We want a small benchtop muffle furnace with a fold-down door, for food, soil and water labs that ash samples all day and now and then anneal or fire something. Tenders are written by temperature class, and ours is 1,200 °C; most runs are hours at up to 1,000 °C. It has to take a crucible tray 180 mm wide, 140 deep and 100 tall. With the door shut it gets 450 mm of bench width, 500 of depth and 500 of height under a shelf. Two people carry it in, so 30 kg at most. It runs from a 230 V socket at no more than 12 A.

Users hold tongs in one hand, so the other opens the door with 20 N or less, and the door stays shut and stays fully open on its own. People will lean on it: 80 N down on the handle of the open door must neither bend nor tip anything. Count on 50,000 openings. The heater must be dead when the door is open or the chamber overheats, even if one part has failed. People work beside it, so the outside should stay below 60 °C. Ashing needs fresh air that the user can adjust, with the fumes leaving at the back. They want stored programs, a log on a USB stick, and an outside that survives ethanol wipes.

We'd make 1,000 a year, at a factory cost of about €700. We're a sheet-metal shop with an electrical bench. Our press brake can't hold a flange shorter than six times the sheet thickness, our one welder is booked out, so no welded housings, and there's no money for big moulds.

---

**Heat against bench space**

The hard pair of demands is 1,200 °C inside and 60 °C outside, within 450 mm of width. Plain insulation can't do it. A skin 35 K above the room sheds about 400 W/m². With fibre board at 0.12 W/mK, that needs 0.12 × 1,140 / 400 = 0.34 m on each side. So I use a moderate lining in an inner casing, and blow room air between casing and housing.

The sides and rear get two layers of 25 mm board. Floor and roof get 25 + 20 mm behind the heating plates. The loss is then roughly 0.12 × 1,000 × 0.3 m² / 0.05 = 720 W. A 120 mm fan moves 185 m³/h freely. I count on 85, which warms by about 25 K. The air gap is 29.5 mm at each side. Above the lid it is 21 mm, divided by a heat shield.

Across the width, a 222 mm mouth, two 50 mm linings, casing, gaps and skins add up to 385 mm. Switchgear beside the chamber would need about 100 mm more and break the limit, so it goes underneath. That is also the cool side, where the fan draws in room air. A folded roof on the switchgear bracket screens it from the muffle above.

**Where the heat comes from**

Two flat heaters, floor and roof, each hold 14 rows of coil at 14 mm pitch. The 132 mm high side walls would take only nine rows, and the wire's surface load would rise from 1.4 to 2.2 W/cm². Each coil is 14 × 44 turns of 25.3 mm, about 16 m with links and tails. In 1.6 mm FeCrAl wire that is 11.5 ohm. Two in series give 23 ohm, so 10 A and 2.3 kW. In parallel each coil would need 46 ohm, or some 25 m of 1.0 mm wire, and thin wire burns through sooner.

At the end of a full-power ramp I expect about 1,320 °C at the wire, and the plates run nearly as hot. Cordierite stops at 1,200 °C, so the plates are alumina ceramic in the porous, mullite-bonded grade C530. A dense plate would crack when the hot door opens. The plates are pressed and fired with grooves open to the back and 2.5 mm of cover toward the chamber. Castable refractory then fills the grooves round the coil. Two fired side plates, 10 mm thick, carry the roof heater, since soft fibre would not.

The cost aim settles the lining. A one-piece formed muffle needs its own tool. Ten plain boards need a saw and a drilling jig, and butt joints that overlap from layer to layer. Only the four collar pieces round the mouth and the door plug are routed.

**A door that swings a thick plug**

The plug is 40 mm of fibre board with a 25 mm nose that blocks straight radiation through the joint. The nose has to swing out of the mouth. With a plain hinge on the door's lower front edge, its top would pass the collar by less than 1 mm. I put the pivot lower and further back, 15 mm behind the front and 147 mm above the bench. The nose's tip then swings at 201 mm, and the mouth's upper edge lies at 204. This still needs the 15° draft: a square nose would reach 206 mm and jam.

A pivot behind the sill needs gooseneck arms that reach round the sill's edge. They are 4 mm stainless, laser-cut. At full opening they land on tabs of the two cheeks, 16 mm above the pivot. With 80 N on the handle, 240 mm out, each tab takes 40 × 240 / 16 = 600 N. Opposite the tab the arm is 13.6 mm deep and sees 40 × 240 / 123 = 78 MPa, under half of yield. Leant on at one end, the handle puts 59 N on the nearer arm, so 115 MPa, a little over half. The cheeks are 4 mm mild steel, zinc plated.

A latch would need a second movement, so springs hold the door shut. Each of two pulls 34 N at a 27 mm lever, 1.8 N m together. As the door opens they stretch by 47 mm and take up most of its weight. A disc spring and a PTFE washer on each pivot add about 0.8 N m of friction, so the door rests anywhere from about 35° to 75°. Nearer shut it closes itself onto an oil damper, and lower down it sinks onto its tabs.

For air, a shutter behind the door's inner front sheet slides 18 mm and uncovers two 10 mm passages through the plug. Fumes leave through a ceramic tube high in the rear wall.

In a long hold at 1,200 °C, 0.12 × 1,100 / 0.065 = 2,030 W/m² reach the middle of the door, five times what a skin at 60 °C sheds. So a second front sheet stands 11 mm off the first on four standoffs, open above and below for rising room air. The handle reaches 12 mm further out to match. The knob's steel stem passes through both sheets and ends in a PEEK grip. Behind the exhaust tube's end, 16 mm off, stands a bent guard with a 34 mm hole for the fumes.

**Cutting the heater twice**

Each arm works its own door switch. One breaks the control line of the solid-state relay. The other sits in the contactor's coil circuit, together with a latching limiter that has its own thermocouple. The contactor parts both heater lines. The board is to compare the break contacts of both door switches and stop the heating if one sticks; its circuit and software for that aren't designed yet.

**Making and buying**

Nearly all the metal is laser-cut and bent: 1 mm stainless 304 for the skin, stainless 430 for the casing, 2 mm galvanised steel for the base. Rivets, clinch nuts and screws join it, so no housing seam needs the welder. The shortest flange, the door's upper lip, is 6 mm in 1 mm sheet, which the brake can just hold. The only welds are the strands that double the coil tails. The front frame has slits round its opening, so that its hot edge can expand. Handle and knob stem are machined from 303, the knob's grip from PEEK. The only plastic moulding is the controller housing, with a small silicone cap for its USB port. Display, fan, relay, contactor, supply, limiter, thermocouples, switches, damper and inlet are bought.

The base is fitted out and wired while it is open. The muffle is built up from behind, closed with its back and lid, lowered onto the cheeks and its rear leg, and screwed down. Control panel, door and springs follow. Damper and switches are set against the shut door, and then the skins go on.

**Check against the brief**

- Size: met. 385 of 450 wide, 430 of 500 high, and about 464 of 500 deep from handle to exhaust guard, which leaves 36 mm behind it. The mains inlet lies further forward and has 56 mm, so the mains lead, not in the model yet, needs an angled connector.
- Mass: met on the worked estimate of 26.7 kg, against 30.
- Tray, 180 × 140 × 100: met. The hearth is 165 deep, the narrowest width is 197 between the staples, and 110 is free under the thermocouples.
- Supply: met, 230 / 23 = 10 A for the heaters and under 0.5 A for the electronics, against 12 A.
- 1,200 °C, and long runs at 1,000 °C: to be tested.
- Opening pull: met by calculation, (1.8 + 0.8) / 0.24 = 11 N at the start, or 13 N if the washers run dry, of 20 N allowed. Staying shut is met by calculation, as the springs hold the door with 1.8 N m and its weight, upright, lies nearly over the pivot. Staying open depends on the balance of weight, springs and friction, so it is to be tested. By the sum, the weight turns the level door with 5.0 N m and the springs with 3.5, which leaves 1.5 N m to keep it down.
- 80 N on the open door: tipping is met by estimate, with 21 N m against about 29 from the furnace's weight with the door open. The arms have margin. The cheeks I estimate at half of yield, or three quarters with the load at one end of the handle, to be tested.
- 50,000 openings: to be tested. The spring hooks reach about 1,140 MPa with the door level, near what I would allow for 100,000.
- Heater dead with one fault: laid out for it, to be tested. The door switches are not forced open, which is why they are doubled and the board must watch them.
- 60 °C outside: missed at the middle of the door, at the air knob and at the end of the exhaust tube in a long hold at 1,200 °C, and counted so until that hold shows that the second sheet, the grip and the guard stay below 60 °C. If the door stays hotter, its plug needs more insulation; a hotter grip or guard must stand further off. All three places are to get a hot-surface label, and a heat glove is to come in the box; neither is modelled yet. The other faces are to be tested.
- Adjustable air: met, from closed to 157 mm². The door seals fibre on fibre, so it is not gas-tight. Whether the draught takes the fumes out at the back is to be tested.
- Programs and USB log: missed so far. Display, bare board and port opening are there; the board's components, with the USB socket, and the software are still to be designed.
- Ethanol: the stainless is safe; the polycarbonate fascia and the PC-ABS rim round it are to be tested.
- €700, and no big moulds: not costed, nor are the tools for controller housing, heating plates and feedthroughs. Sawn boards, bent sheet and stock electrics serve it. The coil works against it, since its rows are wound in alternating hand, which is slower than one long coil.

design.py (build123d, millimetres) builds the pieces and their assembly, and ends with product, the parts list, where each made piece names the folder of its shop programs. Its other words: bodies: what moves as one, the first standing still; joins: how the copies of a body hold; joints: a tree, each at 0 in the pose drawn; holds_by: the pair that keeps a setting, or hand, or load; loose: taken away before the rest moves; stops: copies that meet at the end of a range; loops: pins that close a linkage; followers: pushed along until they touch; springs: their two ends; cables: drawn only; order: each copy with the way it comes from, and how far; show: about six seconds of the product at work; carries: the load of its use; yearly: how many are made in a year; spec: the ratings, loads, sizes and flows of such a product. Part 1 of 3:

FILE: design.py
"""Benchtop muffle furnace with flap door: 4.5 L, 1200 C, 230 V, 2.3 kW.

Housing and door sheets share the furnace's origin: on the bench, under the middle of the front.
"""
import math
from functools import partial

from build123d import *


# Housing
WIDTH, DEPTH, HEIGHT = 385, 390, 430
SKIN, BASE_T, PLATE = 1, 2, 4  # sheet gauges; each bend's inside radius is one thickness
BEND = 2 * SKIN
FOOT_D, FOOT_H, FOOT_SEAT = 25, 12, 3.4
FLOOR, UNDER = FOOT_H + BASE_T, FOOT_H - SKIN
POST_W, POST_RETURN, LIP = 38, 21, 17
UNHOOK = 16  # a side panel slides this far forward to come off
LIP_Y = 80  # the brake's punch needs the lip to begin here; the jamb rises in its place
SIDE_X = WIDTH / 2
POST_X = SIDE_X - POST_W
OPEN_X = POST_X - 0.5
BACK_Y = DEPTH - SKIN
COVER_Y, COVER_LIP, FRAME_Y, FLANGE_X = 55, 20, 65, 180
BASE_Y, WALL_X, WALL_Z = 19, 169, 160  # the base's front edge and its connector wall
SILL_Z, SILL_LOW = 166, 136
LEDGE_Z = 125  # where the front frame stands on the cheeks
PANEL_TOP, PANEL_LOW, PANEL_FOOT = (22, 124), (3, 28), (14, UNDER)
STITCH_L, STITCH_PITCH, STITCHES = 50, 58, 5
VENT_W, VENT_L, VENT_PITCH, VENTS = 6, 24, 29, 10
VENT_Y, VENT_STEP, VENT_ROWS = 98, 41, 7
TONGUE_W, TONGUE_PITCH, STAY_X, STAY_W = 24, 200, 150, 30
SHIELD_X, SHIELD_Y, SHIELD_END, SHIELD_Z, SHIELD_LIP, SHIELD_FOOT, LID_YS = 149, 112, 378, 419, 7, 20, (124, 270)
CLEAR, PILOT, RIVET_HOLE = 4.8, 3.2, 4.1  # for 4.2 tapping screws and 4 mm rivets
CLINCH = {4: (5.4, 7.9), 5: (6.4, 8.7)}  # shank and body of the M4 and M5 clinch nuts

# Muffle
MID_Z = 281
MOUTH_W, MOUTH_H = 222, 132
COLLAR_W, COLLAR_H, COLLAR_T, COLLAR_Y, COLLAR_STEP, COLLAR_R = 260, 196, 30, 57, 9, 5
SLIT_W, SLIT_L, SLIT_PITCH_X, SLIT_PITCH_Z = 1.5, 12, 69, 48
BOARD, THIN_BOARD, HEATER_T = 25, 20, 15
CHAMBER_Y, REAR_Y = COLLAR_Y + COLLAR_T, 255
CHAMBER_L = REAR_Y - CHAMBER_Y
INNER_W, INNER_H = MOUTH_W + 2 * BOARD, MOUTH_H + 2 * (HEATER_T + BOARD)
OUTER_W, OUTER_H = INNER_W + 2 * BOARD, INNER_H + 2 * THIN_BOARD
CASE_Y, CASE_END = FRAME_Y + SKIN, REAR_Y + 2 * BOARD
CASE_LOW, CASE_TOP = MID_Z - OUTER_H / 2, MID_Z + OUTER_H / 2
OUTER_L = REAR_Y + BOARD - CASE_Y
SIDE_PLATE_T, SIDE_PLATE_L = 10, 110
STAPLE_D, STAPLE_W, STAPLE_L, STAPLE_R = 1.5, 14, 27, 2.5
STAPLE_Y = REAR_Y - SIDE_PLATE_L - STAPLE_D + STAPLE_W / 2
EXHAUST_Z, EXHAUST_D, EXHAUST_BORE, EXHAUST_L = 328, 28, 22, 114
HOOD_X, HOOD_W, HOOD_OUT, HOOD_FOOT, HOOD_BORE = 26, 64, 20, 44, 34  # the guard behind the exhaust tube
SENSOR_XS, SENSOR_Z, SENSOR_HOLE, SENSOR_LUG, SENSOR_HEAD = (-50, -78), 330, 11, 22, 42  # the controller's and the limiter's
WIRE, COIL_R, COIL_PITCH, COIL_TURNS, COIL_ROWS, ROW_PITCH = 1.6, 4, 3.2, 44, 14, 14  # 11.5 ohm, 1.4 W/cm2
COIL_L = COIL_PITCH * COIL_TURNS
ROWS = [(k - (COIL_ROWS - 1) / 2) * ROW_PITCH for k in range(COIL_ROWS)]
TAIL_X, TAIL_L, TAIL_HOLE = ROWS[-1] + 2 * COIL_R, 79, 5
HEATER_W, HEATER_L, HEATER_Z = MOUTH_W - 3, CHAMBER_L - 3, (MOUTH_H + HEATER_T) / 2  # room for the firing's scatter and for growth
GROOVE_W, LINK_W, COVER_T = 11, 8, 2.5
TAILS = [(side * (TAIL_X - WIRE / 2), MID_Z + s * (HEATER_Z + COIL_R)) for s in (-1, 1) for side in (-1, 1)]
TUBE_D, WAD_T, EAR_T, EAR_PITCH, CUP_AF, CUP_FLOOR, CUP_L = 15, 3, 4, 36, 21, 6, 20  # the feedthrough, whose cup holds the terminal
TUBE_L = SKIN + BOARD - WAD_T
TERMINAL_AF, TERMINAL_L, TERMINAL_BORE, TERMINAL_SCREW_L, TAIL_SCREW_Z = 14, 26, 4.2, 12, 7
TAIL_DROP = math.sqrt((TERMINAL_BORE - WIRE) ** 2 - WIRE**2) / 2  # two wires side by side in the bottom of the bore

# Door
DOOR_X, DOOR_Z, DOOR_SIDE, DOOR_TOP, DOOR_LIP, DOOR_VENT_L = 146.5, 174, 17, 50, 6, 32
EDGE_Y, EDGE_ZS = 9.5, (184, 204, 232, 360)
SETTING_HOLE = 6  # the door is set on its arms, 1 mm each way, until the plug lies flat
PLUG_T, UPSTAND, PLUG_SCREW_X, PLUG_SCREW_IN, PLUG_SCREW_L = COLLAR_Y - DOOR_SIDE, 22, 95, 13, 25
NOSE_W, NOSE_H, NOSE_T, NOSE_DRAFT, NOSE_R, NOSE_BLEND = 212, 124, 25, 15, 12, 3
AIR_X, AIR_Z, AIR_D = 66, 236, 10
DOOR_OUT, FRONT_X, FRONT_ZS = 12, 125, (196, 408)  # the second front sheet's face stands so far before the pan's; its screws
KNOB_Z, KNOB_D, KNOB_H, KNOB_NECK, KNOB_GAP, KNOB_THREAD, TRAVEL = 190.5, 14, 12, 5.6, 0.8, 7, 18
SLOT_W, WEDGE_Z, WEDGE_W, WEDGE_H = 6, 203, 17, 6
SHUTTER_Y, SHUTTER_L, SHUTTER_NECK, STUD_X, STUD_SLOT, STANDOFF_D = 1.8, 236, 12, 100, 7, 7.1
KNOB_SEAT, KNOB_STUD = SHUTTER_Y + DOOR_OUT + KNOB_GAP, 6  # where the grip begins on the knob's stem, and the thread that holds it
GUIDE_D, GUIDE_L, PAD_T = 6, 7, 1.6  # brass sleeves and washers on the studs
HOLD_D, HOLD_WIRE, HOLD_COILS, HOLD_FREE, HOLD_L = 8.2, 0.6, 3, 8, GUIDE_L - SKIN - PAD_T  # each spring presses the shutter with 3 N
HANDLE_Z, HANDLE_OUT, HANDLE_D, HANDLE_L, HANDLE_POST = 387, DOOR_OUT + 35, 12, 116, 10
SPIGOT_D, SPIGOT_L, POST_THREAD, POST_DRILL, PLUG_PILOT = 8, 5.5, 11, 14, 3
PAN_PLAY = 0.25  # each side, so that the pan slips over the arms
ARM_X = DOOR_X - SKIN - PAN_PLAY - PLATE
PIVOT_Y, PIVOT_Z, HUB_R, JOURNAL_D, SLEEVE_D, SLEEVE_BORE = 15, 147, 10.5, 10, 16, 6.5
CHEEK_X, STOP_Y, STOP_ROOT, SWING = 122, 13, 26.5, 90
BRAKE_GAP, THRUST_T = 0.85, 2  # the 1.15 mm disc spring presses the arm on a PTFE washer with 210 N
SLEEVE_L, JOURNAL_L = ARM_X - BRAKE_GAP - CHEEK_X - PLATE, BRAKE_GAP + PLATE + THRUST_T
HOOK, ANCHOR, BOND = (40, 125), (30, 31), (49, 163)  # y and z of the spring's ends and of the earth braid's screw
SPRING_X, SPRING_D, SPRING_WIRE, SPRING_COILS, SPRING_FREE = ARM_X + PLATE / 2, 18, 1.9, 29.25, 80  # the quarter turn crosses the short loops
SPRING_TENSION = 18  # newtons, wound into the closed coils
SPRING_L = math.dist(HOOK, ANCHOR)
TOE_Y, TOE_Z, TOE_R, PIN_D, PIN_L, PIN_X = 57, 134, 4.5, 4, 24, 129  # a pin across the arm's toe works switch and damper beside the spring
LEVER_L, LEVER_SWING, LEVER_SPARE = 50, 6.8, 2  # the blade, its swing, and the swing left with the door shut
DAMPER_X, DAMPER_Y, DAMPER_STROKE, DAMPER_USED = 152, 59, 10, 9  # it brakes the last 12 degrees, and bottoms before the blades do
BRACKET_W, BRACKET_LOW, BRACKET_TOP = 20, 34, 85

# Controller; its frame lies on the control panel, z toward the user
CONTROL_W, CONTROL_H, CONTROL_Z, CONTROL_T, WALL, RIM, DRAFT = 226, 71, 78.5, 3, 2, 1.5, 1
SCREEN_W, SCREEN_H, SCREEN_X = 160.6, 60.2, 20  # lit area of a stock 6.86 inch panel
MODULE_W, MODULE_H, MODULE_T, MODULE_X, DRIVER_W, DRIVER_H, DRIVER_T = 181, 66.6, 5, 15, 70, 20, 4  # its outline and its serial board
POCKET_W, POCKET_H, POCKET_WALL, POCKET_FLOOR = MODULE_W + 1, MODULE_H + 0.6, 1.2, 1.5
CAP_W, CAP_H, CAP_T, NAIL_GAP, USB_X, USB_Y = 13, 23, 2, 2.5, -100.5, 16
PORT_W, PORT_H, PORT_L = 10.5, 20, 4  # for a USB type A plug or stick
BOSS_X, BOSS_Y, BOSS_D, BOSS_L = 84, 23, 6.4, 16
PCB_X, PCB_W, PCB_H, PCB_T = -108, 200, 58, 1.6
CLAMP_W, CLAMP_L, CLAMP_T, CLAMP_R, CLAMP_LEG, CLAMP_FREE = 12, 62, 0.5, 2, 60, 5
SOCKET_Y, SOCKET_X = 23, {"doors": -52, "sensor": -30, "relay": 5, "contactor": 25, "supply": 60}  # screw terminals behind the board
DISPLAY_PLUG = (SCREEN_X, -14)
SLOPE = math.atan2(PANEL_TOP[0] - PANEL_LOW[0], PANEL_TOP[1] - PANEL_LOW[1])
CONTROL = Pos(0, PANEL_LOW[0] + (CONTROL_Z - PANEL_LOW[1]) * math.tan(SLOPE), CONTROL_Z) * Rot(90 - math.degrees(SLOPE), 0, 0)
PCB = CONTROL * Pos(0, 0, -BOSS_L - PCB_T)
MID_BOSSES = [(x, BOSS_Y) for x in (-41, 15)]  # beside the screw terminals
BOSSES = [(x, y) for x in (-BOSS_X, BOSS_X) for y in (-BOSS_Y, BOSS_Y)] + MID_BOSSES

# Electrics
SINK_W, SINK_L, SINK_H, SINK_T, FIN_T, FIN_PITCH, FINS, RELAY_PITCH, SUPPLY_PITCH = 100, 70, 35, 5, 2, 7, 4, 47.6, 55
GEAR_X, GEAR_YS, GEAR_Z, GEAR_FOOT, ROOF_X, ROOF_Z = -10, (106, 288), 72, 24, 85, 132  # the switchgear faces the right side panel
FAN_W, FAN_T, FAN_FLANGE, FAN_PITCH, FAN_BORE, FAN_HUB = 120, 38, 5, 105, 115.6, 54
GUARD_R, GUARD_SLOT, GUARD_PITCH = 56, 5, 8
FUSE_D, FUSE_FLATS, LIMITER_W, LIMITER_L = 15, 13.6, 45, 60  # their cut-outs, and the limiter's depth

# Mains switch, bought whole: in each pole a sprung plunger and the contact blade make a toggle
ROCKER_Z, ROCKER_TILT, POLE_YS, TAB_X, TAB_T = 1.1, 8, (-5.5, 5.5), 10, 0.8
STEM_D, STEM_L, STEM_SEAT, PLUNGER_D, PLUNGER_L, TIP_D = 5, 8, 0.6, 3, 4, 1.6
BLADE_Z, BLADE_W, BLADE_T, CUP_H, CONTACT_X, CONTACT_D, CONTACT_H, POLE_X, POLE_FLOOR = -12, 5, 0.8, 4, 8.5, 3, 1.4, 13, -15.5  # the contacts part by 3 mm and more
TOGGLE = math.asin((ROCKER_Z - BLADE_Z) * math.sin(math.radians(ROCKER_TILT)) / CUP_H)
BLADE_TILT = math.degrees(TOGGLE) - ROCKER_TILT
TIP_REACH = (ROCKER_Z - BLADE_Z) * math.cos(math.radians(ROCKER_TILT)) - CUP_H * math.cos(TOGGLE)
CLICK_WIRE, CLICK_L = 0.4, TIP_REACH - PLUNGER_L - STEM_SEAT  # 5 active coils, 6.5 free: each spring presses with 5 N

UP, DOWN, FRONT, BACK = (0, 0, 1), (0, 0, -1), (0, -1, 0), (0, 1, 0)
ON_BASE = (Align.CENTER, Align.CENTER, Align.MIN)
BOTH = (-1, 1)


def seats(points, way):
    """Places for fasteners and fittings: z points along way, out of the work."""
    return [Plane(p, x_dir=(0, 1, 0) if way[0] else (1, 0, 0), z_dir=way).location for p in points]


def both_sides(x, places):
    return [seat for s in BOTH for seat in seats([(s * x, y, z) for y, z in places], (s, 0, 0))]


CASE_ROWS = [(s * (FLANGE_X - 9), MID_Z + z) for s in BOTH for z in (-90, 0, 90)]
FEET = seats([(s * 160, y, FOOT_H) for s in BOTH for y in (33, 345)], UP)
CHEEK_RIVETS = seats([(s * (CHEEK_X + 18), y, FOOT_H) for s in BOTH for y in (70, 108)], DOWN)
FRAME_RIVETS = seats([(x, FRAME_Y - SKIN, z) for x, z in CASE_ROWS], FRONT)
BRACKET_RIVETS = seats([(CHEEK_X, DAMPER_Y, BRACKET_LOW + z) for z in (8, 30)], (-1, 0, 0))
FRAME_SCREWS = seats([(s * (CHEEK_X - 19), FRAME_Y - PLATE, z) for s in BOTH for z in (136, 148)], FRONT)
LID_SCREWS = seats([(s * (FLANGE_X - 9), y, CASE_TOP + 2 * SKIN) for s in BOTH for y in LID_YS], UP)
BACK_SCREWS = seats([(x, CASE_END + SKIN, z) for x, z in CASE_ROWS], BACK)
LEG_SCREWS = seats([(s * 120, CASE_END + 11, FOOT_H) for s in BOTH], DOWN)
GEAR_SCREWS = seats([(GEAR_X - GEAR_FOOT + 8, y - s * 20, FOOT_H) for s, y in zip(BOTH, GEAR_YS)], DOWN)
SILL_SCREWS = seats([(s * (CHEEK_X + 11), PIVOT_Y, SILL_Z) for s in BOTH], UP)  # reached with the door open
PANEL_SCREWS = seats([(x, BASE_Y + 8, UNDER) for x in (-110, 0, 110)], DOWN)
SIDE_SCREWS = seats([(s * (SIDE_X - 9), y, UNDER) for s in BOTH for y in (75, 315)], DOWN)
REAR_HALF = [*[(SIDE_X - 12, z) for z in (40, 220, 400)], (80, WALL_Z - 8), (80, HEIGHT - 12), (STAY_X, CASE_TOP - 9)]
REAR_SCREWS = seats([(s * x, DEPTH, z) for s in BOTH for x, z in REAR_HALF], BACK)
DOOR_SCREWS = both_sides(DOOR_X, [(EDGE_Y, z) for z in EDGE_ZS])
PLUG_SCREWS = [seat for s in BOTH for seat in seats([(x, DOOR_SIDE + PLUG_SCREW_IN, MID_Z + s * (COLLAR_H / 2 + SKIN)) for x in (-PLUG_SCREW_X, PLUG_SCREW_X)], (0, 0, s))]
HANDLE_SCREWS = seats([(s * (HANDLE_L + HANDLE_POST) / 2, SKIN + BASE_T, HANDLE_Z) for s in BOTH], BACK)
FRONT_SCREWS = seats([(s * FRONT_X, -DOOR_OUT, z) for s in BOTH for z in FRONT_ZS], FRONT)
HOOD_SCREWS = seats([(s * (HOOD_FOOT - 8), DEPTH + SKIN, EXHAUST_Z) for s in BOTH], BACK)
STUDS = seats([(s * STUD_X, DOOR_SIDE, AIR_Z) for s in BOTH], FRONT)
AIR_HOLES = seats([(s * AIR_X, DOOR_SIDE, AIR_Z) for s in BOTH], BACK)
PIVOTS = both_sides(CHEEK_X + PLATE, [(PIVOT_Y, PIVOT_Z)])
PINS = seats([(s * (PIN_X + PIN_L / 2) - PIN_L / 2, TOE_Y, TOE_Z) for s in BOTH], (-1, 0, 0))
DAMPER = Pos(DAMPER_X, DAMPER_Y, TOE_Z - PIN_D / 2 - 17 + DAMPER_USED)
KNOB, = seats([(-TRAVEL / 2, SHUTTER_Y, KNOB_Z)], FRONT)
MOUTH, = seats([(0, CHAMBER_Y, MID_Z)], FRONT)
PLUG = Pos(0, DOOR_SIDE, MID_Z) * Rot(90, 180, 0)
HEATERS = [Pos(0, CHAMBER_Y + CHAMBER_L / 2, MID_Z) * Rot(0, turn, 0) * Pos(0, 0, -HEATER_Z) for turn in (0, 180)]
STRANDS = seats([(s * (TAIL_X - WIRE + 0.01), COIL_L / 2 + COIL_R, -COIL_R) for s in BOTH], BACK)
TUBES = seats([(x, CASE_END + SKIN, z + TAIL_DROP) for x, z in TAILS], BACK)
TUBE_SCREWS = [tube * Pos(s * EAR_PITCH / 2, 0, EAR_T) for tube in TUBES for s in BOTH]
TERMINALS = [tube * Pos(0, 0, CUP_FLOOR) for tube in TUBES]
TAIL_SCREWS = [place * Pos(0, TAIL_DROP - WIRE / 2 - TERMINAL_SCREW_L + 0.02, TAIL_SCREW_Z) * Rot(90, 0, 0) for place in TERMINALS]
HEATER_LUGS = [place * Pos(0, 0, TERMINAL_L) * Rot(0, 0, turn) for place, turn in zip(TERMINALS, (180, 0, 180, 0))]
EXHAUST, *SENSORS = seats([(0, CASE_END - BOARD, EXHAUST_Z), *[(x, CASE_END + SKIN, SENSOR_Z) for x in SENSOR_XS]], BACK)
SENSOR_SCREWS = [sensor * Pos(0, SENSOR_LUG, 1.5) for sensor in SENSORS]
INLET, FUSE, SWITCH, LIMITER, FAN = seats([(x, BACK_Y, z) for x, z in ((-120, 50), (-70, 50), (-20, 50), (-70, 110), (90, 80))], BACK)
STEMS = [Pos(0, y, ROCKER_Z) * Rot(0, 180 - ROCKER_TILT, 0) for y in POLE_YS]  # in the switch, which is off
BLADES = [Pos(0, y, BLADE_Z) * Rot(0, BLADE_TILT, 0) for y in POLE_YS]
FAN_HOLES = GridLocations(FAN_PITCH, FAN_PITCH, 2, 2).locations
FAN_SCREWS = [FAN * place for place in FAN_HOLES]
FAN_BODY = FAN * Pos(0, 0, -BASE_T - FAN_T)
SUPPLY, CONTACTOR, SINK = [seat * Rot(0, 0, turn) for seat, turn in zip(seats([(GEAR_X, y, GEAR_Z) for y in (136, 188, 250)], (1, 0, 0)), (90, 0, -90))]
RELAY = SINK * Pos(0, 0, SINK_T) * Rot(0, 0, -90)
MOUNT_SCREWS = [*[RELAY * Pos(s * RELAY_PITCH / 2, 0, 3) for s in BOTH], *[CONTACTOR * Pos(s * 15, s * 35, 8) for s in BOTH]]
GEAR_NUTS = seats([(GEAR_X - BASE_T, p.position.Y, p.position.Z) for p in MOUNT_SCREWS], (-1, 0, 0))
SUPPLY_SCREWS = [SUPPLY * Pos(s * SUPPLY_PITCH / 2, 0, -BASE_T) * Rot(180, 0, 0) for s in BOTH]
LEVERS = [Plane((s * (CHEEK_X + PLATE + 5.15), TOE_Y, TOE_Z), x_dir=FRONT, z_dir=(-1, 0, 0)).location * Rot(0, 0, LEVER_SPARE) * Pos(3 - LEVER_L, -PIN_D / 2 - 0.9, 0) for s in BOTH]
DOOR_SWITCHES = [lever * Rot(0, 0, -LEVER_SPARE) * Pos(11.5, -8.2, -5.15) for lever in LEVERS]
SWITCH_HOLES = [tuple((DOOR_SWITCHES[0] * Pos(s * 11.1, -s * 5.15, 0)).position)[1:] for s in BOTH]
SWITCH_SCREWS = both_sides(CHEEK_X + PLATE + 10.3, SWITCH_HOLES)
GROMMETS = {name: Pos(x, CASE_END + SKIN, z) * Rot(-90, 0, 0) for name, x, z in (("sensor", -55, 42), ("signal", 30, 42), ("heater", 30, 60), ("mains", 30, 78))}
CLIPS = {name: Pos(x, 135, FLOOR) for name, x in (("left", -143), ("sensor", -55), ("board", 70), ("right", 143))}
CLIP_SCREWS = [clip * Pos(11, 0, 2.6) for clip in CLIPS.values()]
BASE_NUTS = seats([(p.position.X, p.position.Y, FOOT_H) for p in CLIP_SCREWS], DOWN)
BASE_EARTHS = [Pos(x, y, FLOOR) * Rot(0, 0, turn) for x, y, turn in ((-140, 368, 0), (-100, 368, 0), (-140, 340, 0), (50, 120, 90), (-168, 100, 90))]  # for inlet, rear panel, casing, supply, door
PANEL_EARTHS = [Plane(p, x_dir=DOWN, z_dir=way).location for p, way in (((-150, BACK_Y, 205), FRONT), ((-95, CASE_END + SKIN, 66), BACK))]  # on rear panel and casing
EARTHS = BASE_EARTHS + PANEL_EARTHS
DOOR_EARTH = Plane((-ARM_X - PLATE, *BOND), x_dir=DOWN, z_dir=(-1, 0, 0)).location


def block(x, y, z, mode=Mode.ADD):
    """A box between the limits x, y and z, in the part being built."""
    with Locations((min(x), min(y), min(z))):
        Box(abs(x[1] - x[0]), abs(y[1] - y[0]), abs(z[1] - z[0]), align=Align.MIN, mode=mode)


def holes(places, d, reach=7):
    with Locations(*places):
        Cylinder(d / 2, 2 * reach, mode=Mode.SUBTRACT)


def prism(plane, corners, start, end, rounds=()):
    """A polygon drawn out along the plane's axis; rounds pairs corners with their radii."""
    way = sum(plane.z_dir)
    with BuildPart() as solid:
        with BuildSketch(plane.offset(way * start)) as outline:
            Polygon(*corners, align=None)
            for corner, radius in rounds:
                fillet(outline.vertices().sort_by_distance(corner)[0], radius)
        extrude(amount=end - start, dir=plane.z_dir * way)
    return solid.part


def folded(plane, corners, start, end, t=SKIN, r=None):
    """Bent sheet: the corners trace one face, and the metal lies on their left."""
    face = [Vector(corner) for corner in corners]
    lefts = [Vector(a.Y - b.Y, b.X - a.X).normalized() for a, b in zip(face, face[1:])]
    back = [p + (a + b) * (t / (1 + a.dot(b))) for p, a, b in zip(face, [lefts[0], *lefts], [*lefts, lefts[-1]])]
    rounds = []
    for p, q, a, b in zip(face[1:], back[1:], lefts, lefts[1:]):
        outside, inside = (p, q) if a.cross(b).Z > 0 else (q, p)
        rounds += [(outside, (r or t) + t), (inside, r or t)]
    return prism(plane, [*face, *back[::-1]], start, end, rounds)


def turned(profile):
    with BuildPart() as solid:
        with BuildSketch(Plane.XZ):
            Polygon(*profile, align=None)
        revolve(axis=Axis.Z)
    return solid.part


def ring(outer, bore, length):
    return turned([(bore / 2, 0), (outer / 2, 0), (outer / 2, length), (bore / 2, length)])


# ---------------------------------------------------------------- housing

def make_base():
    with BuildPart() as base:
        add(folded(Plane.YZ, [(BASE_Y, FOOT_H), (BACK_Y, FOOT_H), (BACK_Y, WALL_Z)], -WALL_X, WALL_X, BASE_T))
        block((2.5 - SIDE_X, SIDE_X - 2.5), (BASE_Y, BACK_Y - UNHOOK - 4), (FOOT_H, FLOOR))
        for s in BOTH:  # floors of the posts, and room for their returns
            block((s * (POST_X + 3), s * (SIDE_X - 2.5)), (POST_RETURN - UNHOOK + 1, BASE_Y), (FOOT_H, FLOOR))
            block((s * (POST_X - 2), s * (POST_X + 3)), (BASE_Y, POST_RETURN + 1.5), (FOOT_H, FLOOR), Mode.SUBTRACT)
        holes(PANEL_SCREWS + SIDE_SCREWS + REAR_SCREWS, 3.4)
        holes(FEET, CLINCH[5][0])
        holes(BASE_NUTS, CLINCH[4][0])
        holes(LEG_SCREWS + GEAR_SCREWS + FAN_SCREWS, CLEAR)
        holes(CHEEK_RIVETS, RIVET_HOLE)
        holes(BASE_EARTHS, 4)
        with BuildSketch(Plane(INLET)):
            Rectangle(32.4, 24.8)  # IEC 60320 C20 inlet
        with BuildSketch(Plane(SWITCH)):
            Rectangle(30.4, 22.2)
        with BuildSketch(Plane(LIMITER)):
            Rectangle(LIMITER_W, LIMITER_W)  # IEC 61554 panel instrument, 48 x 48
        with BuildSketch(Plane(FUSE)):  # the flats take the torque of its cap
            Circle(FUSE_D / 2)
            Rectangle(2 * FUSE_D, FUSE_FLATS, mode=Mode.INTERSECT)
        with BuildSketch(Plane(FAN)):  # finger guard
            for x in range(GUARD_PITCH - GUARD_R, GUARD_R, GUARD_PITCH):
                half = round(math.sqrt(GUARD_R**2 - x**2))
                with Locations([(x, s * (half / 2 + 1)) for s in BOTH]):
                    SlotOverall(half - 2, GUARD_SLOT, rotation=90)
        extrude(amount=-BASE_T, mode=Mode.SUBTRACT)
    return base.part


def make_cheek(side=1):  # carries pivot, door stop, spring and door switch
    outer, front, top, end = CHEEK_X + PLATE, ANCHOR[0] - PLATE / 2, 155, 118
    outline = [(2.5, top), (2.5, 139), (front + 10, 120), (front + 10, FLOOR + 2), (55, FLOOR + 2), (55, 24), (end, 24), (end, 134), (96, 134), (96, LEDGE_Z), (55, LEDGE_Z), (55, top)]
    throat = (ARM_X - 1, STOP_Y)
    with BuildPart() as cheek:
        add(prism(Plane.YZ, outline, CHEEK_X, outer))
        add(folded(Plane.XZ, [(DOOR_X + 2, SILL_Z - SKIN), (CHEEK_X, SILL_Z - SKIN), (CHEEK_X, 150)], 2.5, STOP_ROOT, PLATE))
        add(prism(Plane.XY, [throat, (POST_X, STOP_Y), (POST_X, STOP_ROOT), (throat[0], STOP_ROOT)], top, SILL_Z, [(throat, 1)]), mode=Mode.SUBTRACT)
        add(folded(Plane.XZ, [(CHEEK_X, 30), (CHEEK_X, FLOOR), (CHEEK_X + 27, FLOOR)], 60, end, PLATE))
        add(folded(Plane.XY, [(CHEEK_X, 50), (CHEEK_X, front), (SPRING_X + 6, front)], FLOOR + 2, ANCHOR[1] - 4, PLATE))
        block((SPRING_X - 6, SPRING_X + 6), (front, front + PLATE), (ANCHOR[1] - 4, ANCHOR[1] + 6))
        add(folded(Plane.XY, [(outer, 50), (outer, FRAME_Y), (CHEEK_X - 28, FRAME_Y)], 129, top, PLATE))
        holes(seats([(SPRING_X, *ANCHOR)], FRONT), 4)
        holes(PIVOTS, 6.2)
        holes(SILL_SCREWS, 4)
        holes(FRAME_SCREWS, CLEAR)
        holes(CHEEK_RIVETS + (BRACKET_RIVETS if side > 0 else []), RIVET_HOLE)
        with BuildSketch(Plane.YZ.offset(CHEEK_X)):  # the door switch is set in these
            with Locations(SWITCH_HOLES):
                SlotOverall(6, 3.6, rotation=90)
        extrude(amount=PLATE, mode=Mode.SUBTRACT)
    return cheek.part if side > 0 else cheek.part.mirror(Plane.YZ)


def make_damper_bracket():
    x = CHEEK_X + PLATE
    with BuildPart() as bracket:
        add(folded(Plane.XZ, [(DAMPER_X + 12, BRACKET_TOP), (x, BRACKET_TOP), (x, BRACKET_LOW)], DAMPER_Y - BRACKET_W / 2, DAMPER_Y + BRACKET_W / 2, PLATE))
        holes([Pos(DAMPER_X, DAMPER_Y, BRACKET_TOP)], 12.2)
        holes(BRACKET_RIVETS, RIVET_HOLE, 3 * PLATE)
    return bracket.part


def make_switchgear_bracket():  # carries the switchgear, and roofs it against the muffle's heat
    with BuildPart() as bracket:
        add(folded(Plane.XZ, [(GEAR_X - GEAR_FOOT, FLOOR), (GEAR_X, FLOOR), (GEAR_X, ROOF_Z), (ROOF_X, ROOF_Z)], *GEAR_YS, BASE_T))
        holes(GEAR_SCREWS + SUPPLY_SCREWS, 3.4)
        holes(GEAR_NUTS, CLINCH[4][0])
    return bracket.part


def make_front_frame():
    top = HEIGHT - 3 * SKIN  # an air gap keeps its heat from the cover
    with BuildPart() as frame:
        add(folded(Plane.YZ, [(FRAME_Y + 15, top), (FRAME_Y, top), (FRAME_Y, 400)], 3 - OPEN_X, OPEN_X - 3))
        block((-FLANGE_X, FLANGE_X), (FRAME_Y, CASE_Y), (145, HEIGHT - LIP - 1))
        block((-CHEEK_X - PLATE, CHEEK_X + PLATE), (FRAME_Y, CASE_Y), (LEDGE_Z, 145))
        with BuildSketch(Plane.XZ.offset(-FRAME_Y)):
            with Locations((0, MID_Z)):
                Rectangle(COLLAR_W + 1, COLLAR_H + 1)
                with GridLocations(SLIT_PITCH_X, 0, 3, 1):  # expansion slits
                    SlotOverall(COLLAR_H + 2 * SLIT_L, SLIT_W, rotation=90)
                with GridLocations(0, SLIT_PITCH_Z, 1, 3):
                    SlotOverall(COLLAR_W + 2 * SLIT_L, SLIT_W)
            with Locations([(s * TONGUE_PITCH / 2, HEIGHT - COVER_LIP + SKIN) for s in BOTH]):
                Rectangle(TONGUE_W + 2, 2 * SKIN)
        extrude(amount=-SKIN, mode=Mode.SUBTRACT)
        holes(FRAME_RIVETS, RIVET_HOLE)
        holes(FRAME_SCREWS, CLINCH[4][0])
    return frame.part


def make_jamb(side=1):  # the post's return hooks round its front edge
    front, low, top = POST_RETURN - 6, HEIGHT - COVER_LIP, HEIGHT - SKIN - 0.5
    head = [(front, low), (3, low + front - 3), (3, top), (FRAME_Y - 3, top), (FRAME_Y - 3, low)]  # fills the post's mitre
    with BuildPart() as jamb:
        add(folded(Plane.XY, [(FLANGE_X, FRAME_Y), (POST_X + SKIN, FRAME_Y), (POST_X + SKIN, front)], SILL_Z + 1, low))
        add(prism(Plane.YZ, head, POST_X + SKIN, POST_X + BEND))
        holes(FRAME_RIVETS, RIVET_HOLE)
    return jamb.part if side > 0 else jamb.part.mirror(Plane.YZ)


def make_casing():
    x, low, top = OUTER_W / 2, CASE_LOW - SKIN, CASE_TOP - SKIN
    ends = folded(Plane.XY, [(FLANGE_X, CASE_END), (x, CASE_END), (x, CASE_Y), (FLANGE_X, CASE_Y)], CASE_LOW + 10, CASE_TOP - BEND)
    with BuildPart() as casing:
        add(folded(Plane.XZ, [(-FLANGE_X, top), (-x - SKIN, top), (-x - SKIN, low), (x + SKIN, low), (x + SKIN, top), (FLANGE_X, top)], CASE_Y + BEND, CASE_END - BEND))
        add([ends, ends.mirror(Plane.YZ)])
        holes(FRAME_RIVETS, RIVET_HOLE)
        holes(LID_SCREWS + BACK_SCREWS, PILOT)
    return casing.part


def make_casing_lid():
    with BuildPart() as lid:
        block((-FLANGE_X, FLANGE_X), (CASE_Y, CASE_END), (CASE_TOP, CASE_TOP + SKIN))
        for s in BOTH:  # stays take the door's push
            add(folded(Plane.YZ, [(BACK_Y, CASE_TOP - 17), (BACK_Y, CASE_TOP + SKIN), (CASE_END, CASE_TOP + SKIN)], s * STAY_X - STAY_W / 2, s * STAY_X + STAY_W / 2))
        holes(LID_SCREWS, CLEAR)
        holes(REAR_SCREWS, PILOT)
    return lid.part


def make_heat_shield():  # screens the top cover, leads the air over the lid, and keeps rods and drips from the terminals
    foot = [(FLANGE_X, CASE_TOP + SKIN), (SHIELD_X, CASE_TOP + SKIN), (SHIELD_X, SHIELD_Z)]
    with BuildPart() as shield:
        add(folded(Plane.YZ, [(SHIELD_Y, SHIELD_Z), (SHIELD_END, SHIELD_Z), (SHIELD_END, SHIELD_Z + SHIELD_LIP)], SKIN - SHIELD_X, SHIELD_X - SKIN))
        for y in LID_YS:
            add(folded(Plane.XZ, [(-x, z) for x, z in foot] + foot[::-1], y - SHIELD_FOOT / 2, y + SHIELD_FOOT / 2))
        holes(LID_SCREWS, CLEAR + 1)
    return shield.part


def make_casing_back():  # also the muffle's rear leg
    with BuildPart() as back:
        add(folded(Plane.YZ, [(CASE_END, CASE_TOP), (CASE_END, FLOOR), (CASE_END + 19, FLOOR)], BEND - FLANGE_X, FLANGE_X - BEND))
        add(folded(Plane.XY, [(-FLANGE_X, CASE_END + 19), (-FLANGE_X, CASE_END), (FLANGE_X, CASE_END), (FLANGE_X, CASE_END + 19)], FLOOR + BEND, CASE_TOP))
        with BuildSketch(Plane.XZ.offset(-CASE_END)) as window:  # for the fan's air
            Polygon((-145, 150), (-145, 94), (44, 94), (44, 26), (150, 26), (150, 150), align=None)
            fillet(window.vertices(), 10)
        extrude(amount=-SKIN, mode=Mode.SUBTRACT)
        holes(GROMMETS.values(), 12)
        holes(BACK_SCREWS, CLEAR)
        holes(LEG_SCREWS + SENSOR_SCREWS + TUBE_SCREWS, PILOT)
        holes(PANEL_EARTHS, 4)
        holes(SENSORS, SENSOR_HOLE)
        holes(TUBES, TUBE_D + 1)
        holes([EXHAUST], EXHAUST_D + 0.4, EXHAUST_L)  # bears the tube against knocks
    return back.part


def make_side_panel(side=1):
    mitre = [(0, HEIGHT - 0.5), (0, HEIGHT + 1), (POST_RETURN, HEIGHT + 1), (POST_RETURN, HEIGHT - POST_RETURN - 0.5)]
    with BuildPart() as upright:
        add(folded(Plane.XY, [(POST_X, POST_RETURN), (POST_X, 0), (SIDE_X, 0), (SIDE_X, BACK_Y), (WALL_X + 1.5, BACK_Y)], UNDER + BEND, HEIGHT - BEND))
        add(prism(Plane.YZ, mitre, POST_X, POST_X + BEND), mode=Mode.SUBTRACT)
        block((POST_X + BEND, SIDE_X - BEND - 0.5), (0, SKIN), (UNDER, HEIGHT))
    with BuildPart() as panel:
        add(folded(Plane.XZ, [(SIDE_X - 16, UNDER), (SIDE_X, UNDER), (SIDE_X, HEIGHT), (POST_X, HEIGHT), (POST_X, HEIGHT - LIP)], BEND, BACK_Y - BEND))
        block((POST_X, POST_X + BEND), (0, LIP_Y), (HEIGHT - LIP, HEIGHT), Mode.SUBTRACT)
        block((POST_X, POST_X + BEND), (BEND, LIP_Y - SKIN), (HEIGHT - SKIN, HEIGHT))
        add(upright.part)
        holes(SIDE_SCREWS, CLEAR)
        holes(REAR_SCREWS, PILOT)
    return panel.part if side > 0 else panel.part.mirror(Plane.YZ)


def make_top_cover():
    low, x = HEIGHT - COVER_LIP, OPEN_X - BEND
    with BuildPart() as cover:
        add(folded(Plane.YZ, [(BACK_Y, low), (BACK_Y, HEIGHT), (COVER_Y, HEIGHT), (COVER_Y, low), (FRAME_Y - 0.5, low)], -x, x))
        add(folded(Plane.XZ, [(OPEN_X, low + 4), (OPEN_X, HEIGHT), (-OPEN_X, HEIGHT), (-OPEN_X, low + 4)], COVER_Y + BEND, BACK_Y - BEND))
        with Locations([(s * TONGUE_PITCH / 2, FRAME_Y, low) for s in BOTH]):
            Box(TONGUE_W, 5, SKIN, align=ON_BASE)
        with BuildSketch(Plane.XY.offset(HEIGHT)):
            with Locations((0, VENT_Y + VENT_STEP * (VENT_ROWS - 1) / 2)):
                with GridLocations(VENT_PITCH, VENT_STEP * (VENT_ROWS - 1), VENTS, 2):
                    SlotOverall(VENT_L, VENT_W, rotation=90)
                with GridLocations(VENT_PITCH * (VENTS - 1), VENT_STEP, 2, VENT_ROWS - 2):
                    SlotOverall(VENT_L, VENT_W, rotation=90)
        extrude(amount=-SKIN, mode=Mode.SUBTRACT)
        holes(REAR_SCREWS, PILOT)
    return cover.part


def make_rear_panel():
    with BuildPart() as panel:
        block((BEND - SIDE_X, SIDE_X - BEND), (BACK_Y, DEPTH), (UNDER + BEND, HEIGHT - BEND))
        block((10 - WALL_X, WALL_X - 10), (BACK_Y, DEPTH), (0, WALL_Z - 16), Mode.SUBTRACT)
        holes([EXHAUST], EXHAUST_D + 2, EXHAUST_L)
        holes(HOOD_SCREWS, PILOT)
        holes(PANEL_EARTHS, 4)
        holes(REAR_SCREWS, CLEAR)
    return panel.part


def make_exhaust_guard():  # keeps hands off the tube's hot end; the fumes leave through its hole
    back = DEPTH + HOOD_OUT
    with BuildPart() as guard:
        add(folded(Plane.XY, [(-HOOD_FOOT, DEPTH), (-HOOD_X, DEPTH), (-HOOD_X, back), (HOOD_X, back), (HOOD_X, DEPTH), (HOOD_FOOT, DEPTH)], EXHAUST_Z - HOOD_W / 2, EXHAUST_Z + HOOD_W / 2))
        holes([EXHAUST], HOOD_BORE, 2 * EXHAUST_L)
        holes(HOOD_SCREWS, CLEAR)
    return guard.part


def make_control_panel():  # with the sill, joined to it by a stitched bend
    corner = Vector(PANEL_TOP)
    stitch = [corner + (Vector(0, SILL_LOW) - corner).normalized(), corner, corner + (Vector(PANEL_LOW) - corner).normalized()]
    with BuildPart() as panel:
        add(folded(Plane.YZ, [(FRAME_Y - 3, SILL_Z), (0, SILL_Z), (0, SILL_LOW), PANEL_TOP, PANEL_LOW, PANEL_FOOT, (BASE_Y + 14, UNDER)], -OPEN_X, OPEN_X))
        add(folded(Plane.YZ, [(FRAME_Y, 138), (FRAME_Y, SILL_Z), (50, SILL_Z)], -90, 90))
        with GridLocations(STITCH_PITCH, 0, STITCHES, 1):
            add(folded(Plane.YZ, stitch, -STITCH_L / 2, STITCH_L / 2), mode=Mode.SUBTRACT)
        for s in BOTH:  # slots for the arms, wider behind for the springs and pins
            block((s * (SPRING_X - 5), s * (SPRING_X + 5)), (8, FRAME_Y), (SILL_Z - SKIN, SILL_Z), Mode.SUBTRACT)
            block((s * (SPRING_X - 10.5), s * OPEN_X), (23, FRAME_Y), (SILL_Z - SKIN, SILL_Z), Mode.SUBTRACT)
            block((s * (PIN_X - 2), s * OPEN_X), (TOE_Y - 6, TOE_Y + 2), (SILL_Z - SKIN, SILL_Z), Mode.SUBTRACT)
            block((s * (OPEN_X - 10), s * OPEN_X), (BASE_Y + 1, FRAME_Y), (UNDER, FOOT_H), Mode.SUBTRACT)  # room for the feet
        with BuildSketch(Plane(CONTROL)):  # the display's pocket locates the controller
            with Locations((MODULE_X, 0)):
                RectangleRounded(POCKET_W + 2 * POCKET_WALL + 0.6, POCKET_H + 2 * POCKET_WALL + 0.3, 1)
            with Locations((USB_X - CAP_W / 2 - 1, 0)):
                RectangleRounded(CONTROL_W / 2, PCB_H, 1, align=(Align.MIN, Align.CENTER))
        extrude(amount=-SKIN, mode=Mode.SUBTRACT)
        holes(PANEL_SCREWS, CLEAR)
        holes(SILL_SCREWS, CLEAR + 0.7)
    return panel.part


# ---------------------------------------------------------------- muffle

def make_collar_rail():
    x, y, z = MOUTH_W / 2, MOUTH_H / 2 + COLLAR_STEP, CHAMBER_Y - CASE_Y
    half = [(x, MOUTH_H / 2), (x, y), (INNER_W / 2, y), (INNER_W / 2, INNER_H / 2)]
    with BuildPart() as rail:
        add(prism(Plane.XY, half + [(-u, v) for u, v in half[::-1]], 0, COLLAR_T, [((s * x, y), COLLAR_R) for s in BOTH]))
        with BuildSketch(Plane.XY.offset(z)):  # shoulder behind the frame
            Rectangle(INNER_W, INNER_H)
            Rectangle(COLLAR_W, COLLAR_H, mode=Mode.SUBTRACT)
        extrude(amount=COLLAR_T, mode=Mode.SUBTRACT)
    return rail.part


def make_collar_post():
    x, y = MOUTH_W / 2, MOUTH_H / 2 + COLLAR_STEP
    with BuildPart() as post:
        add(prism(Plane.XY, [(x, -y), (INNER_W / 2, -y), (INNER_W / 2, y), (x, y)], 0, COLLAR_T, [((x, s * y), COLLAR_R) for s in BOTH]))
        block((COLLAR_W / 2, INNER_W / 2), (-y, y), (CHAMBER_Y - CASE_Y, COLLAR_T), Mode.SUBTRACT)
    return post.part


def board(x, y, z, bores=()):
    """A sawn fibre board about its middle; bores are (point, way in, diameter, depth)."""
    with BuildPart() as slab:
        Box(x, y, z)
        for point, way, d, depth in bores:
            with Locations(*seats([point], way)):
                Cylinder(d / 2, depth, align=ON_BASE, mode=Mode.SUBTRACT)
    return slab.part


def rear_bores(places, d, depth=BOARD):
    return [((p.position.X, BOARD / 2, p.position.Z - MID_Z), FRONT, d, depth) for p in places]


BOARDS = {  # sizes and bores of the sawn boards, whose edges crush into the casing's bends
    "outer_slab": ((OUTER_W, OUTER_L, THIN_BOARD), []),
    "outer_side": ((BOARD, OUTER_L, INNER_H), []),
    "inner_slab": ((INNER_W, CHAMBER_L, BOARD), []),
    "inner_side": ((BOARD, CHAMBER_L, INNER_H - 2 * BOARD), [((-BOARD / 2, STAPLE_Y - REAR_Y + CHAMBER_L / 2 + s * STAPLE_W / 2, 0), (1, 0, 0), STAPLE_D - 0.1, STAPLE_L - SIDE_PLATE_T - 0.5) for s in BOTH]),
    "inner_rear": ((INNER_W, BOARD, INNER_H), rear_bores([Pos(x, 0, z) for x, z in TAILS], TAIL_HOLE) + rear_bores(SENSORS, SENSOR_HOLE) + rear_bores([EXHAUST], EXHAUST_BORE)),
    "outer_rear": ((OUTER_W, BOARD, OUTER_H), rear_bores(TUBES, TUBE_D) + rear_bores(SENSORS, SENSOR_HOLE) + rear_bores([EXHAUST], EXHAUST_D) + rear_bores(SENSOR_SCREWS + TUBE_SCREWS, 6, 12)),
}


def make_board(name):
    sizes, bores = BOARDS[name]
    return board(*sizes, bores)


def make_side_plate():  # fired hard, for it carries the roof plate
    with BuildPart() as plate:
        Box(SIDE_PLATE_T, SIDE_PLATE_L, MOUTH_H)
        fillet(plate.edges().filter_by(Axis.X), 2)
        holes(seats([(0, STAPLE_Y - REAR_Y + (SIDE_PLATE_L + STAPLE_W) / 2, 0)], (1, 0, 0)), STAPLE_D + 1)
    return plate.part


def make_staple():
    with BuildPart() as staple:
        with BuildLine() as path:
            FilletPolyline((STAPLE_L, -STAPLE_W / 2), (0, -STAPLE_W / 2), (0, STAPLE_W / 2), (STAPLE_L, STAPLE_W / 2), radius=STAPLE_R)
        with BuildSketch(Plane.YZ.offset(STAPLE_L)):
            with Locations((-STAPLE_W / 2, 0)):
                Circle(STAPLE_D / 2)
        sweep(path=path.wire())
    return staple.part


def make_heating_coil():
    end = COIL_L / 2
    with BuildPart() as coil:
        with Locations(*seats([(x, -end - WIRE / 2, 0) for x in ROWS], BACK)):
            add(ring(2 * COIL_R + WIRE, 2 * COIL_R - WIRE, COIL_L + WIRE))
        with Locations(*seats([(x, end if k % 2 else -end, -COIL_R) for k, x in enumerate(ROWS[:-1])], (1, 0, 0))):
            Cylinder(WIRE / 2 - 0.01, ROW_PITCH, align=ON_BASE)
        for s in BOTH:
            with BuildLine() as tail:
                FilletPolyline((s * ROWS[-1], end, -COIL_R), (s * TAIL_X, end, -COIL_R), (s * TAIL_X, end + COIL_R + TAIL_L, -COIL_R), radius=COIL_R)
            with BuildSketch(Plane((s * ROWS[-1], end, -COIL_R), z_dir=(s, 0, 0))):
                Circle(WIRE / 2 - 0.01)
            sweep(path=tail.wire())
    return coil.part


def make_tail_strand():  # doubles the tail, which so runs cooler in the lining; laid beside it, not twisted
    return Cylinder(WIRE / 2, TAIL_L, align=ON_BASE)


def grooves():
    """The room for a coil in the back of its plate."""
    end = COIL_L / 2
    with BuildPart() as room:
        with BuildSketch(Plane.XZ):
            with Locations([(x, -HEATER_T / 2) for x in ROWS]):
                SlotOverall(2 * (HEATER_T - COVER_T), GROOVE_W, rotation=90)
        extrude(amount=end + LINK_W / 2, both=True)
        with BuildSketch(Plane.XY.offset(-COIL_R / 4)):  # for links and tails
            with GridLocations(0, COIL_L, 1, 2):
                Rectangle(2 * TAIL_X + LINK_W, LINK_W)
            with Locations([(s * TAIL_X, end) for s in BOTH]):
                Rectangle(LINK_W, CHAMBER_L / 2 - end, align=(Align.CENTER, Align.MIN))
        extrude(amount=-HEATER_T)
        Box(HEATER_W, HEATER_L, HEATER_T, mode=Mode.INTERSECT)
    return room.part


def make_heating_plate():
    with BuildPart() as plate:
        Box(HEATER_W, HEATER_L, HEATER_T)
        fillet(plate.edges().filter_by(Axis.Z), 3)
        add(grooves(), mode=Mode.SUBTRACT)
    return plate.part


def make_coil_bed():  # refractory cement, which fills the grooves round the coil
    with BuildPart() as bed:
        add(grooves())
        add(make_heating_coil(), mode=Mode.SUBTRACT)
        with Locations(*STRANDS):
            Cylinder(WIRE / 2, TAIL_L, align=ON_BASE, mode=Mode.SUBTRACT)
    return bed.part


def make_feedthrough():  # screwed to the casing; its cup takes the terminal's torque, and the tail's screw locks the terminal in
    with BuildPart() as tube:
        with BuildSketch():
            SlotOverall(EAR_PITCH + 16, CUP_AF + 2)
            with GridLocations(EAR_PITCH, 0, 2, 1):
                Circle(2.5, mode=Mode.SUBTRACT)
        extrude(amount=EAR_T)
        with BuildSketch():
            Circle(TUBE_D / 2 - 0.2)
        extrude(amount=-TUBE_L)
        with BuildSketch() as cup:
            RegularPolygon(CUP_AF / 2, 6, major_radius=False)
            fillet(cup.vertices(), 3)
        extrude(amount=CUP_L)
        with BuildSketch(Plane.XY.offset(CUP_FLOOR)) as socket:
            RegularPolygon(TERMINAL_AF / 2 + 0.25, 6, major_radius=False)
            fillet(socket.vertices(), 0.5)
        extrude(amount=CUP_L, mode=Mode.SUBTRACT)
        holes([Location()], TAIL_HOLE, TUBE_L)
        holes(seats([(0, -CUP_AF / 2, CUP_FLOOR + TAIL_SCREW_Z)], FRONT), 5.5)
    return tube.part


def make_exhaust_tube():
    return ring(EXHAUST_D - 0.4, EXHAUST_BORE, EXHAUST_L)


def make_terminal():  # one M5 screw clamps tail and strand, another in its end the lead's lug
    with BuildPart() as terminal:
        with BuildSketch():
            RegularPolygon(TERMINAL_AF / 2, 6, major_radius=False)
            Circle(TERMINAL_BORE / 2, mode=Mode.SUBTRACT)
        extrude(amount=TERMINAL_L)
        holes(seats([(0, -TERMINAL_AF / 2, TAIL_SCREW_Z)], FRONT), 5, TERMINAL_AF / 2)
        holes([Pos(0, 0, TERMINAL_L)], 5, TERMINAL_SCREW_L)
    return terminal.part

# ---------------------------------------------------------------- door

def make_door_pan():
    with BuildPart() as pan:
        add(folded(Plane.YZ, [(DOOR_TOP, HEIGHT - DOOR_LIP), (DOOR_TOP, HEIGHT), (0, HEIGHT), (0, DOOR_Z), (DOOR_SIDE - SKIN, DOOR_Z)], BEND - DOOR_X, DOOR_X - BEND))
        add(folded(Plane.XY, [(-DOOR_X, DOOR_SIDE), (-DOOR_X, 0), (DOOR_X, 0), (DOOR_X, DOOR_SIDE)], DOOR_Z + BEND, HEIGHT - BEND))
        add(folded(Plane.YZ, [(DOOR_TOP, HEIGHT - DOOR_LIP), (DOOR_TOP, HEIGHT), (BEND + 0.5, HEIGHT)], -DOOR_X, DOOR_X))
        with BuildSketch(Plane.XY.offset(HEIGHT)):
            with Locations((0, DOOR_TOP / 2)):
                with GridLocations(VENT_PITCH, 0, VENTS, 1):
                    SlotOverall(DOOR_VENT_L, VENT_W, rotation=90)
        extrude(amount=-SKIN, mode=Mode.SUBTRACT)
        with BuildSketch(Plane.XZ):
            with Locations((0, KNOB_Z)):
                SlotOverall(TRAVEL + KNOB_NECK + 2, SLOT_W + 1)  # clear of the knob's stem
        extrude(amount=-SKIN, mode=Mode.SUBTRACT)
        holes(DOOR_SCREWS, 4.5)
        holes(HANDLE_SCREWS, 5.5)
        holes(FRONT_SCREWS, STANDOFF_D, DOOR_OUT + 2)
    return pan.part


def make_front_sheet():  # the door's second front; room air rises between it and the pan
    with BuildPart() as sheet:
        add(folded(Plane.XY, [(-DOOR_X, -2), (-DOOR_X, -DOOR_OUT), (DOOR_X, -DOOR_OUT), (DOOR_X, -2)], DOOR_Z, HEIGHT))
        with BuildSketch(Plane.XZ.offset(DOOR_OUT)):
            with Locations((0, KNOB_Z)):  # its ends stop the knob
                SlotOverall(TRAVEL + KNOB_NECK, SLOT_W)
            Polygon((-WEDGE_W / 2, WEDGE_Z), (WEDGE_W / 2, WEDGE_Z), (WEDGE_W / 2, WEDGE_Z + WEDGE_H), align=None)  # the slider is read by this wedge
            with Locations([(s * (HANDLE_L + HANDLE_POST) / 2, HANDLE_Z) for s in BOTH]):  # the handle stands on the pan
                Rectangle(HANDLE_POST + 1, HANDLE_D + 1)
        extrude(amount=-SKIN, mode=Mode.SUBTRACT)
        holes(FRONT_SCREWS, 4.5)
    return sheet.part


def make_handle_plate():  # spreads the handle's load over the pan
    with BuildPart() as plate:
        with BuildSketch():
            RectangleRounded(HANDLE_L + 44, 36, 4)
            with GridLocations(HANDLE_L + HANDLE_POST, 0, 2, 1):
                Circle(5.5 / 2, mode=Mode.SUBTRACT)
        extrude(amount=BASE_T)
    return plate.part


def make_retainer():
    low, top, back = MID_Z - COLLAR_H / 2, MID_Z + COLLAR_H / 2, DOOR_SIDE - SKIN
    with BuildPart() as retainer:
        add(folded(Plane.XY, [(ARM_X, 2.5), (ARM_X, DOOR_SIDE), (-ARM_X, DOOR_SIDE), (-ARM_X, 2.5)], DOOR_Z + 3, top - 10))
        block((-COLLAR_W / 2 - 2, COLLAR_W / 2 + 2), (back, DOOR_SIDE), (DOOR_Z, low + 3), Mode.SUBTRACT)
        add(folded(Plane.YZ, [(DOOR_SIDE + UPSTAND, top + SKIN), (back, top + SKIN), (back, low - SKIN), (DOOR_SIDE + UPSTAND, low - SKIN)], -COLLAR_W / 2, COLLAR_W / 2))
        fillet(retainer.edges().filter_by(Axis.Z).group_by(Axis.Y)[-1], 6)
        holes(DOOR_SCREWS, CLINCH[4][0])
        holes(PLUG_SCREWS, PILOT)  # the screws tighten in the sheet, and pin the plug
        holes(STUDS, 4)
        holes(AIR_HOLES, AIR_D)
    return retainer.part


def make_door_plug():
    with BuildPart() as plug:
        with BuildSketch():
            RectangleRounded(COLLAR_W, COLLAR_H, NOSE_BLEND)
        extrude(amount=PLUG_T)
        with BuildSketch(Plane.XY.offset(PLUG_T)):
            RectangleRounded(NOSE_W, NOSE_H, NOSE_R)
        extrude(amount=NOSE_T, taper=NOSE_DRAFT)
        root = [e for e in plug.edges().filter_by_position(Axis.Z, PLUG_T - 0.1, PLUG_T + 0.1) if abs(e.center().X) < NOSE_W / 2 + 1 and abs(e.center().Y) < NOSE_H / 2 + 1]
        fillet(root + plug.edges().group_by(Axis.Z)[-1], NOSE_BLEND)
        holes([PLUG.inverse() * p for p in AIR_HOLES], AIR_D, PLUG_T + NOSE_T + 1)
        holes([PLUG.inverse() * p for p in PLUG_SCREWS], PLUG_PILOT, PLUG_SCREW_L + 2)
    return plug.part


def make_hinge_arm():  # a gooseneck, which reaches round the sill's edge
    low, top, stop = DOOR_Z + BEND, EDGE_ZS[-1] + 8, PIVOT_Z + PIVOT_Y - STOP_Y
    throat, knee, elbow = (42, low), (56, low + 13), (DOOR_SIDE - SKIN, low + 13)
    tail = [(HOOK[0] - 6, PIVOT_Z - 12), (HOOK[0] - 6, HOOK[1] - 6), (HOOK[0] + 6, HOOK[1] - 6), (HOOK[0] + 6, TOE_Z - TOE_R)]
    toe = [(TOE_Y + TOE_R, TOE_Z - TOE_R), (TOE_Y + TOE_R, TOE_Z + TOE_R), (knee[0], TOE_Z + 10)]
    outline = [(3, top), (3, low), throat, (42, stop), (PIVOT_Y, stop), (PIVOT_Y, PIVOT_Z - HUB_R + 1), *tail, *toe, knee, elbow, (elbow[0], top)]
    with BuildPart() as arm:
        add(prism(Plane.YZ, outline, 0, PLATE, [(throat, 6), (knee, 14), (elbow, 8), ((42, stop), 4), (tail[0], 3), (tail[1], 5), (tail[2], 5), (toe[0], TOE_R)]))
        with BuildSketch(Plane.YZ):
            with Locations((PIVOT_Y, PIVOT_Z)):
                Circle(HUB_R)
        extrude(amount=PLATE)
        holes(seats([(0, PIVOT_Y, PIVOT_Z)], (1, 0, 0)), JOURNAL_D)
        holes(seats([(0, *HOOK), (0, *BOND)], (1, 0, 0)), 4)
        holes(seats([(0, TOE_Y, TOE_Z)], (1, 0, 0)), PIN_D)
        holes(seats([(0, EDGE_Y, z) for z in EDGE_ZS], (1, 0, 0)), SETTING_HOLE)
    return arm.part


def make_pivot_sleeve():  # clamped to the cheek; the arm turns on its journal
    bore, r, end = SLEEVE_BORE / 2, JOURNAL_D / 2 - 0.03, SLEEVE_L + JOURNAL_L
    return turned([(bore, 0), (SLEEVE_D / 2, 0), (SLEEVE_D / 2, SLEEVE_L), (r, SLEEVE_L), (r, end - 0.3), (r - 0.3, end), (bore, end)])


def make_door_spring():
    return ring(SPRING_D, SPRING_D - 2 * SPRING_WIRE, SPRING_L)
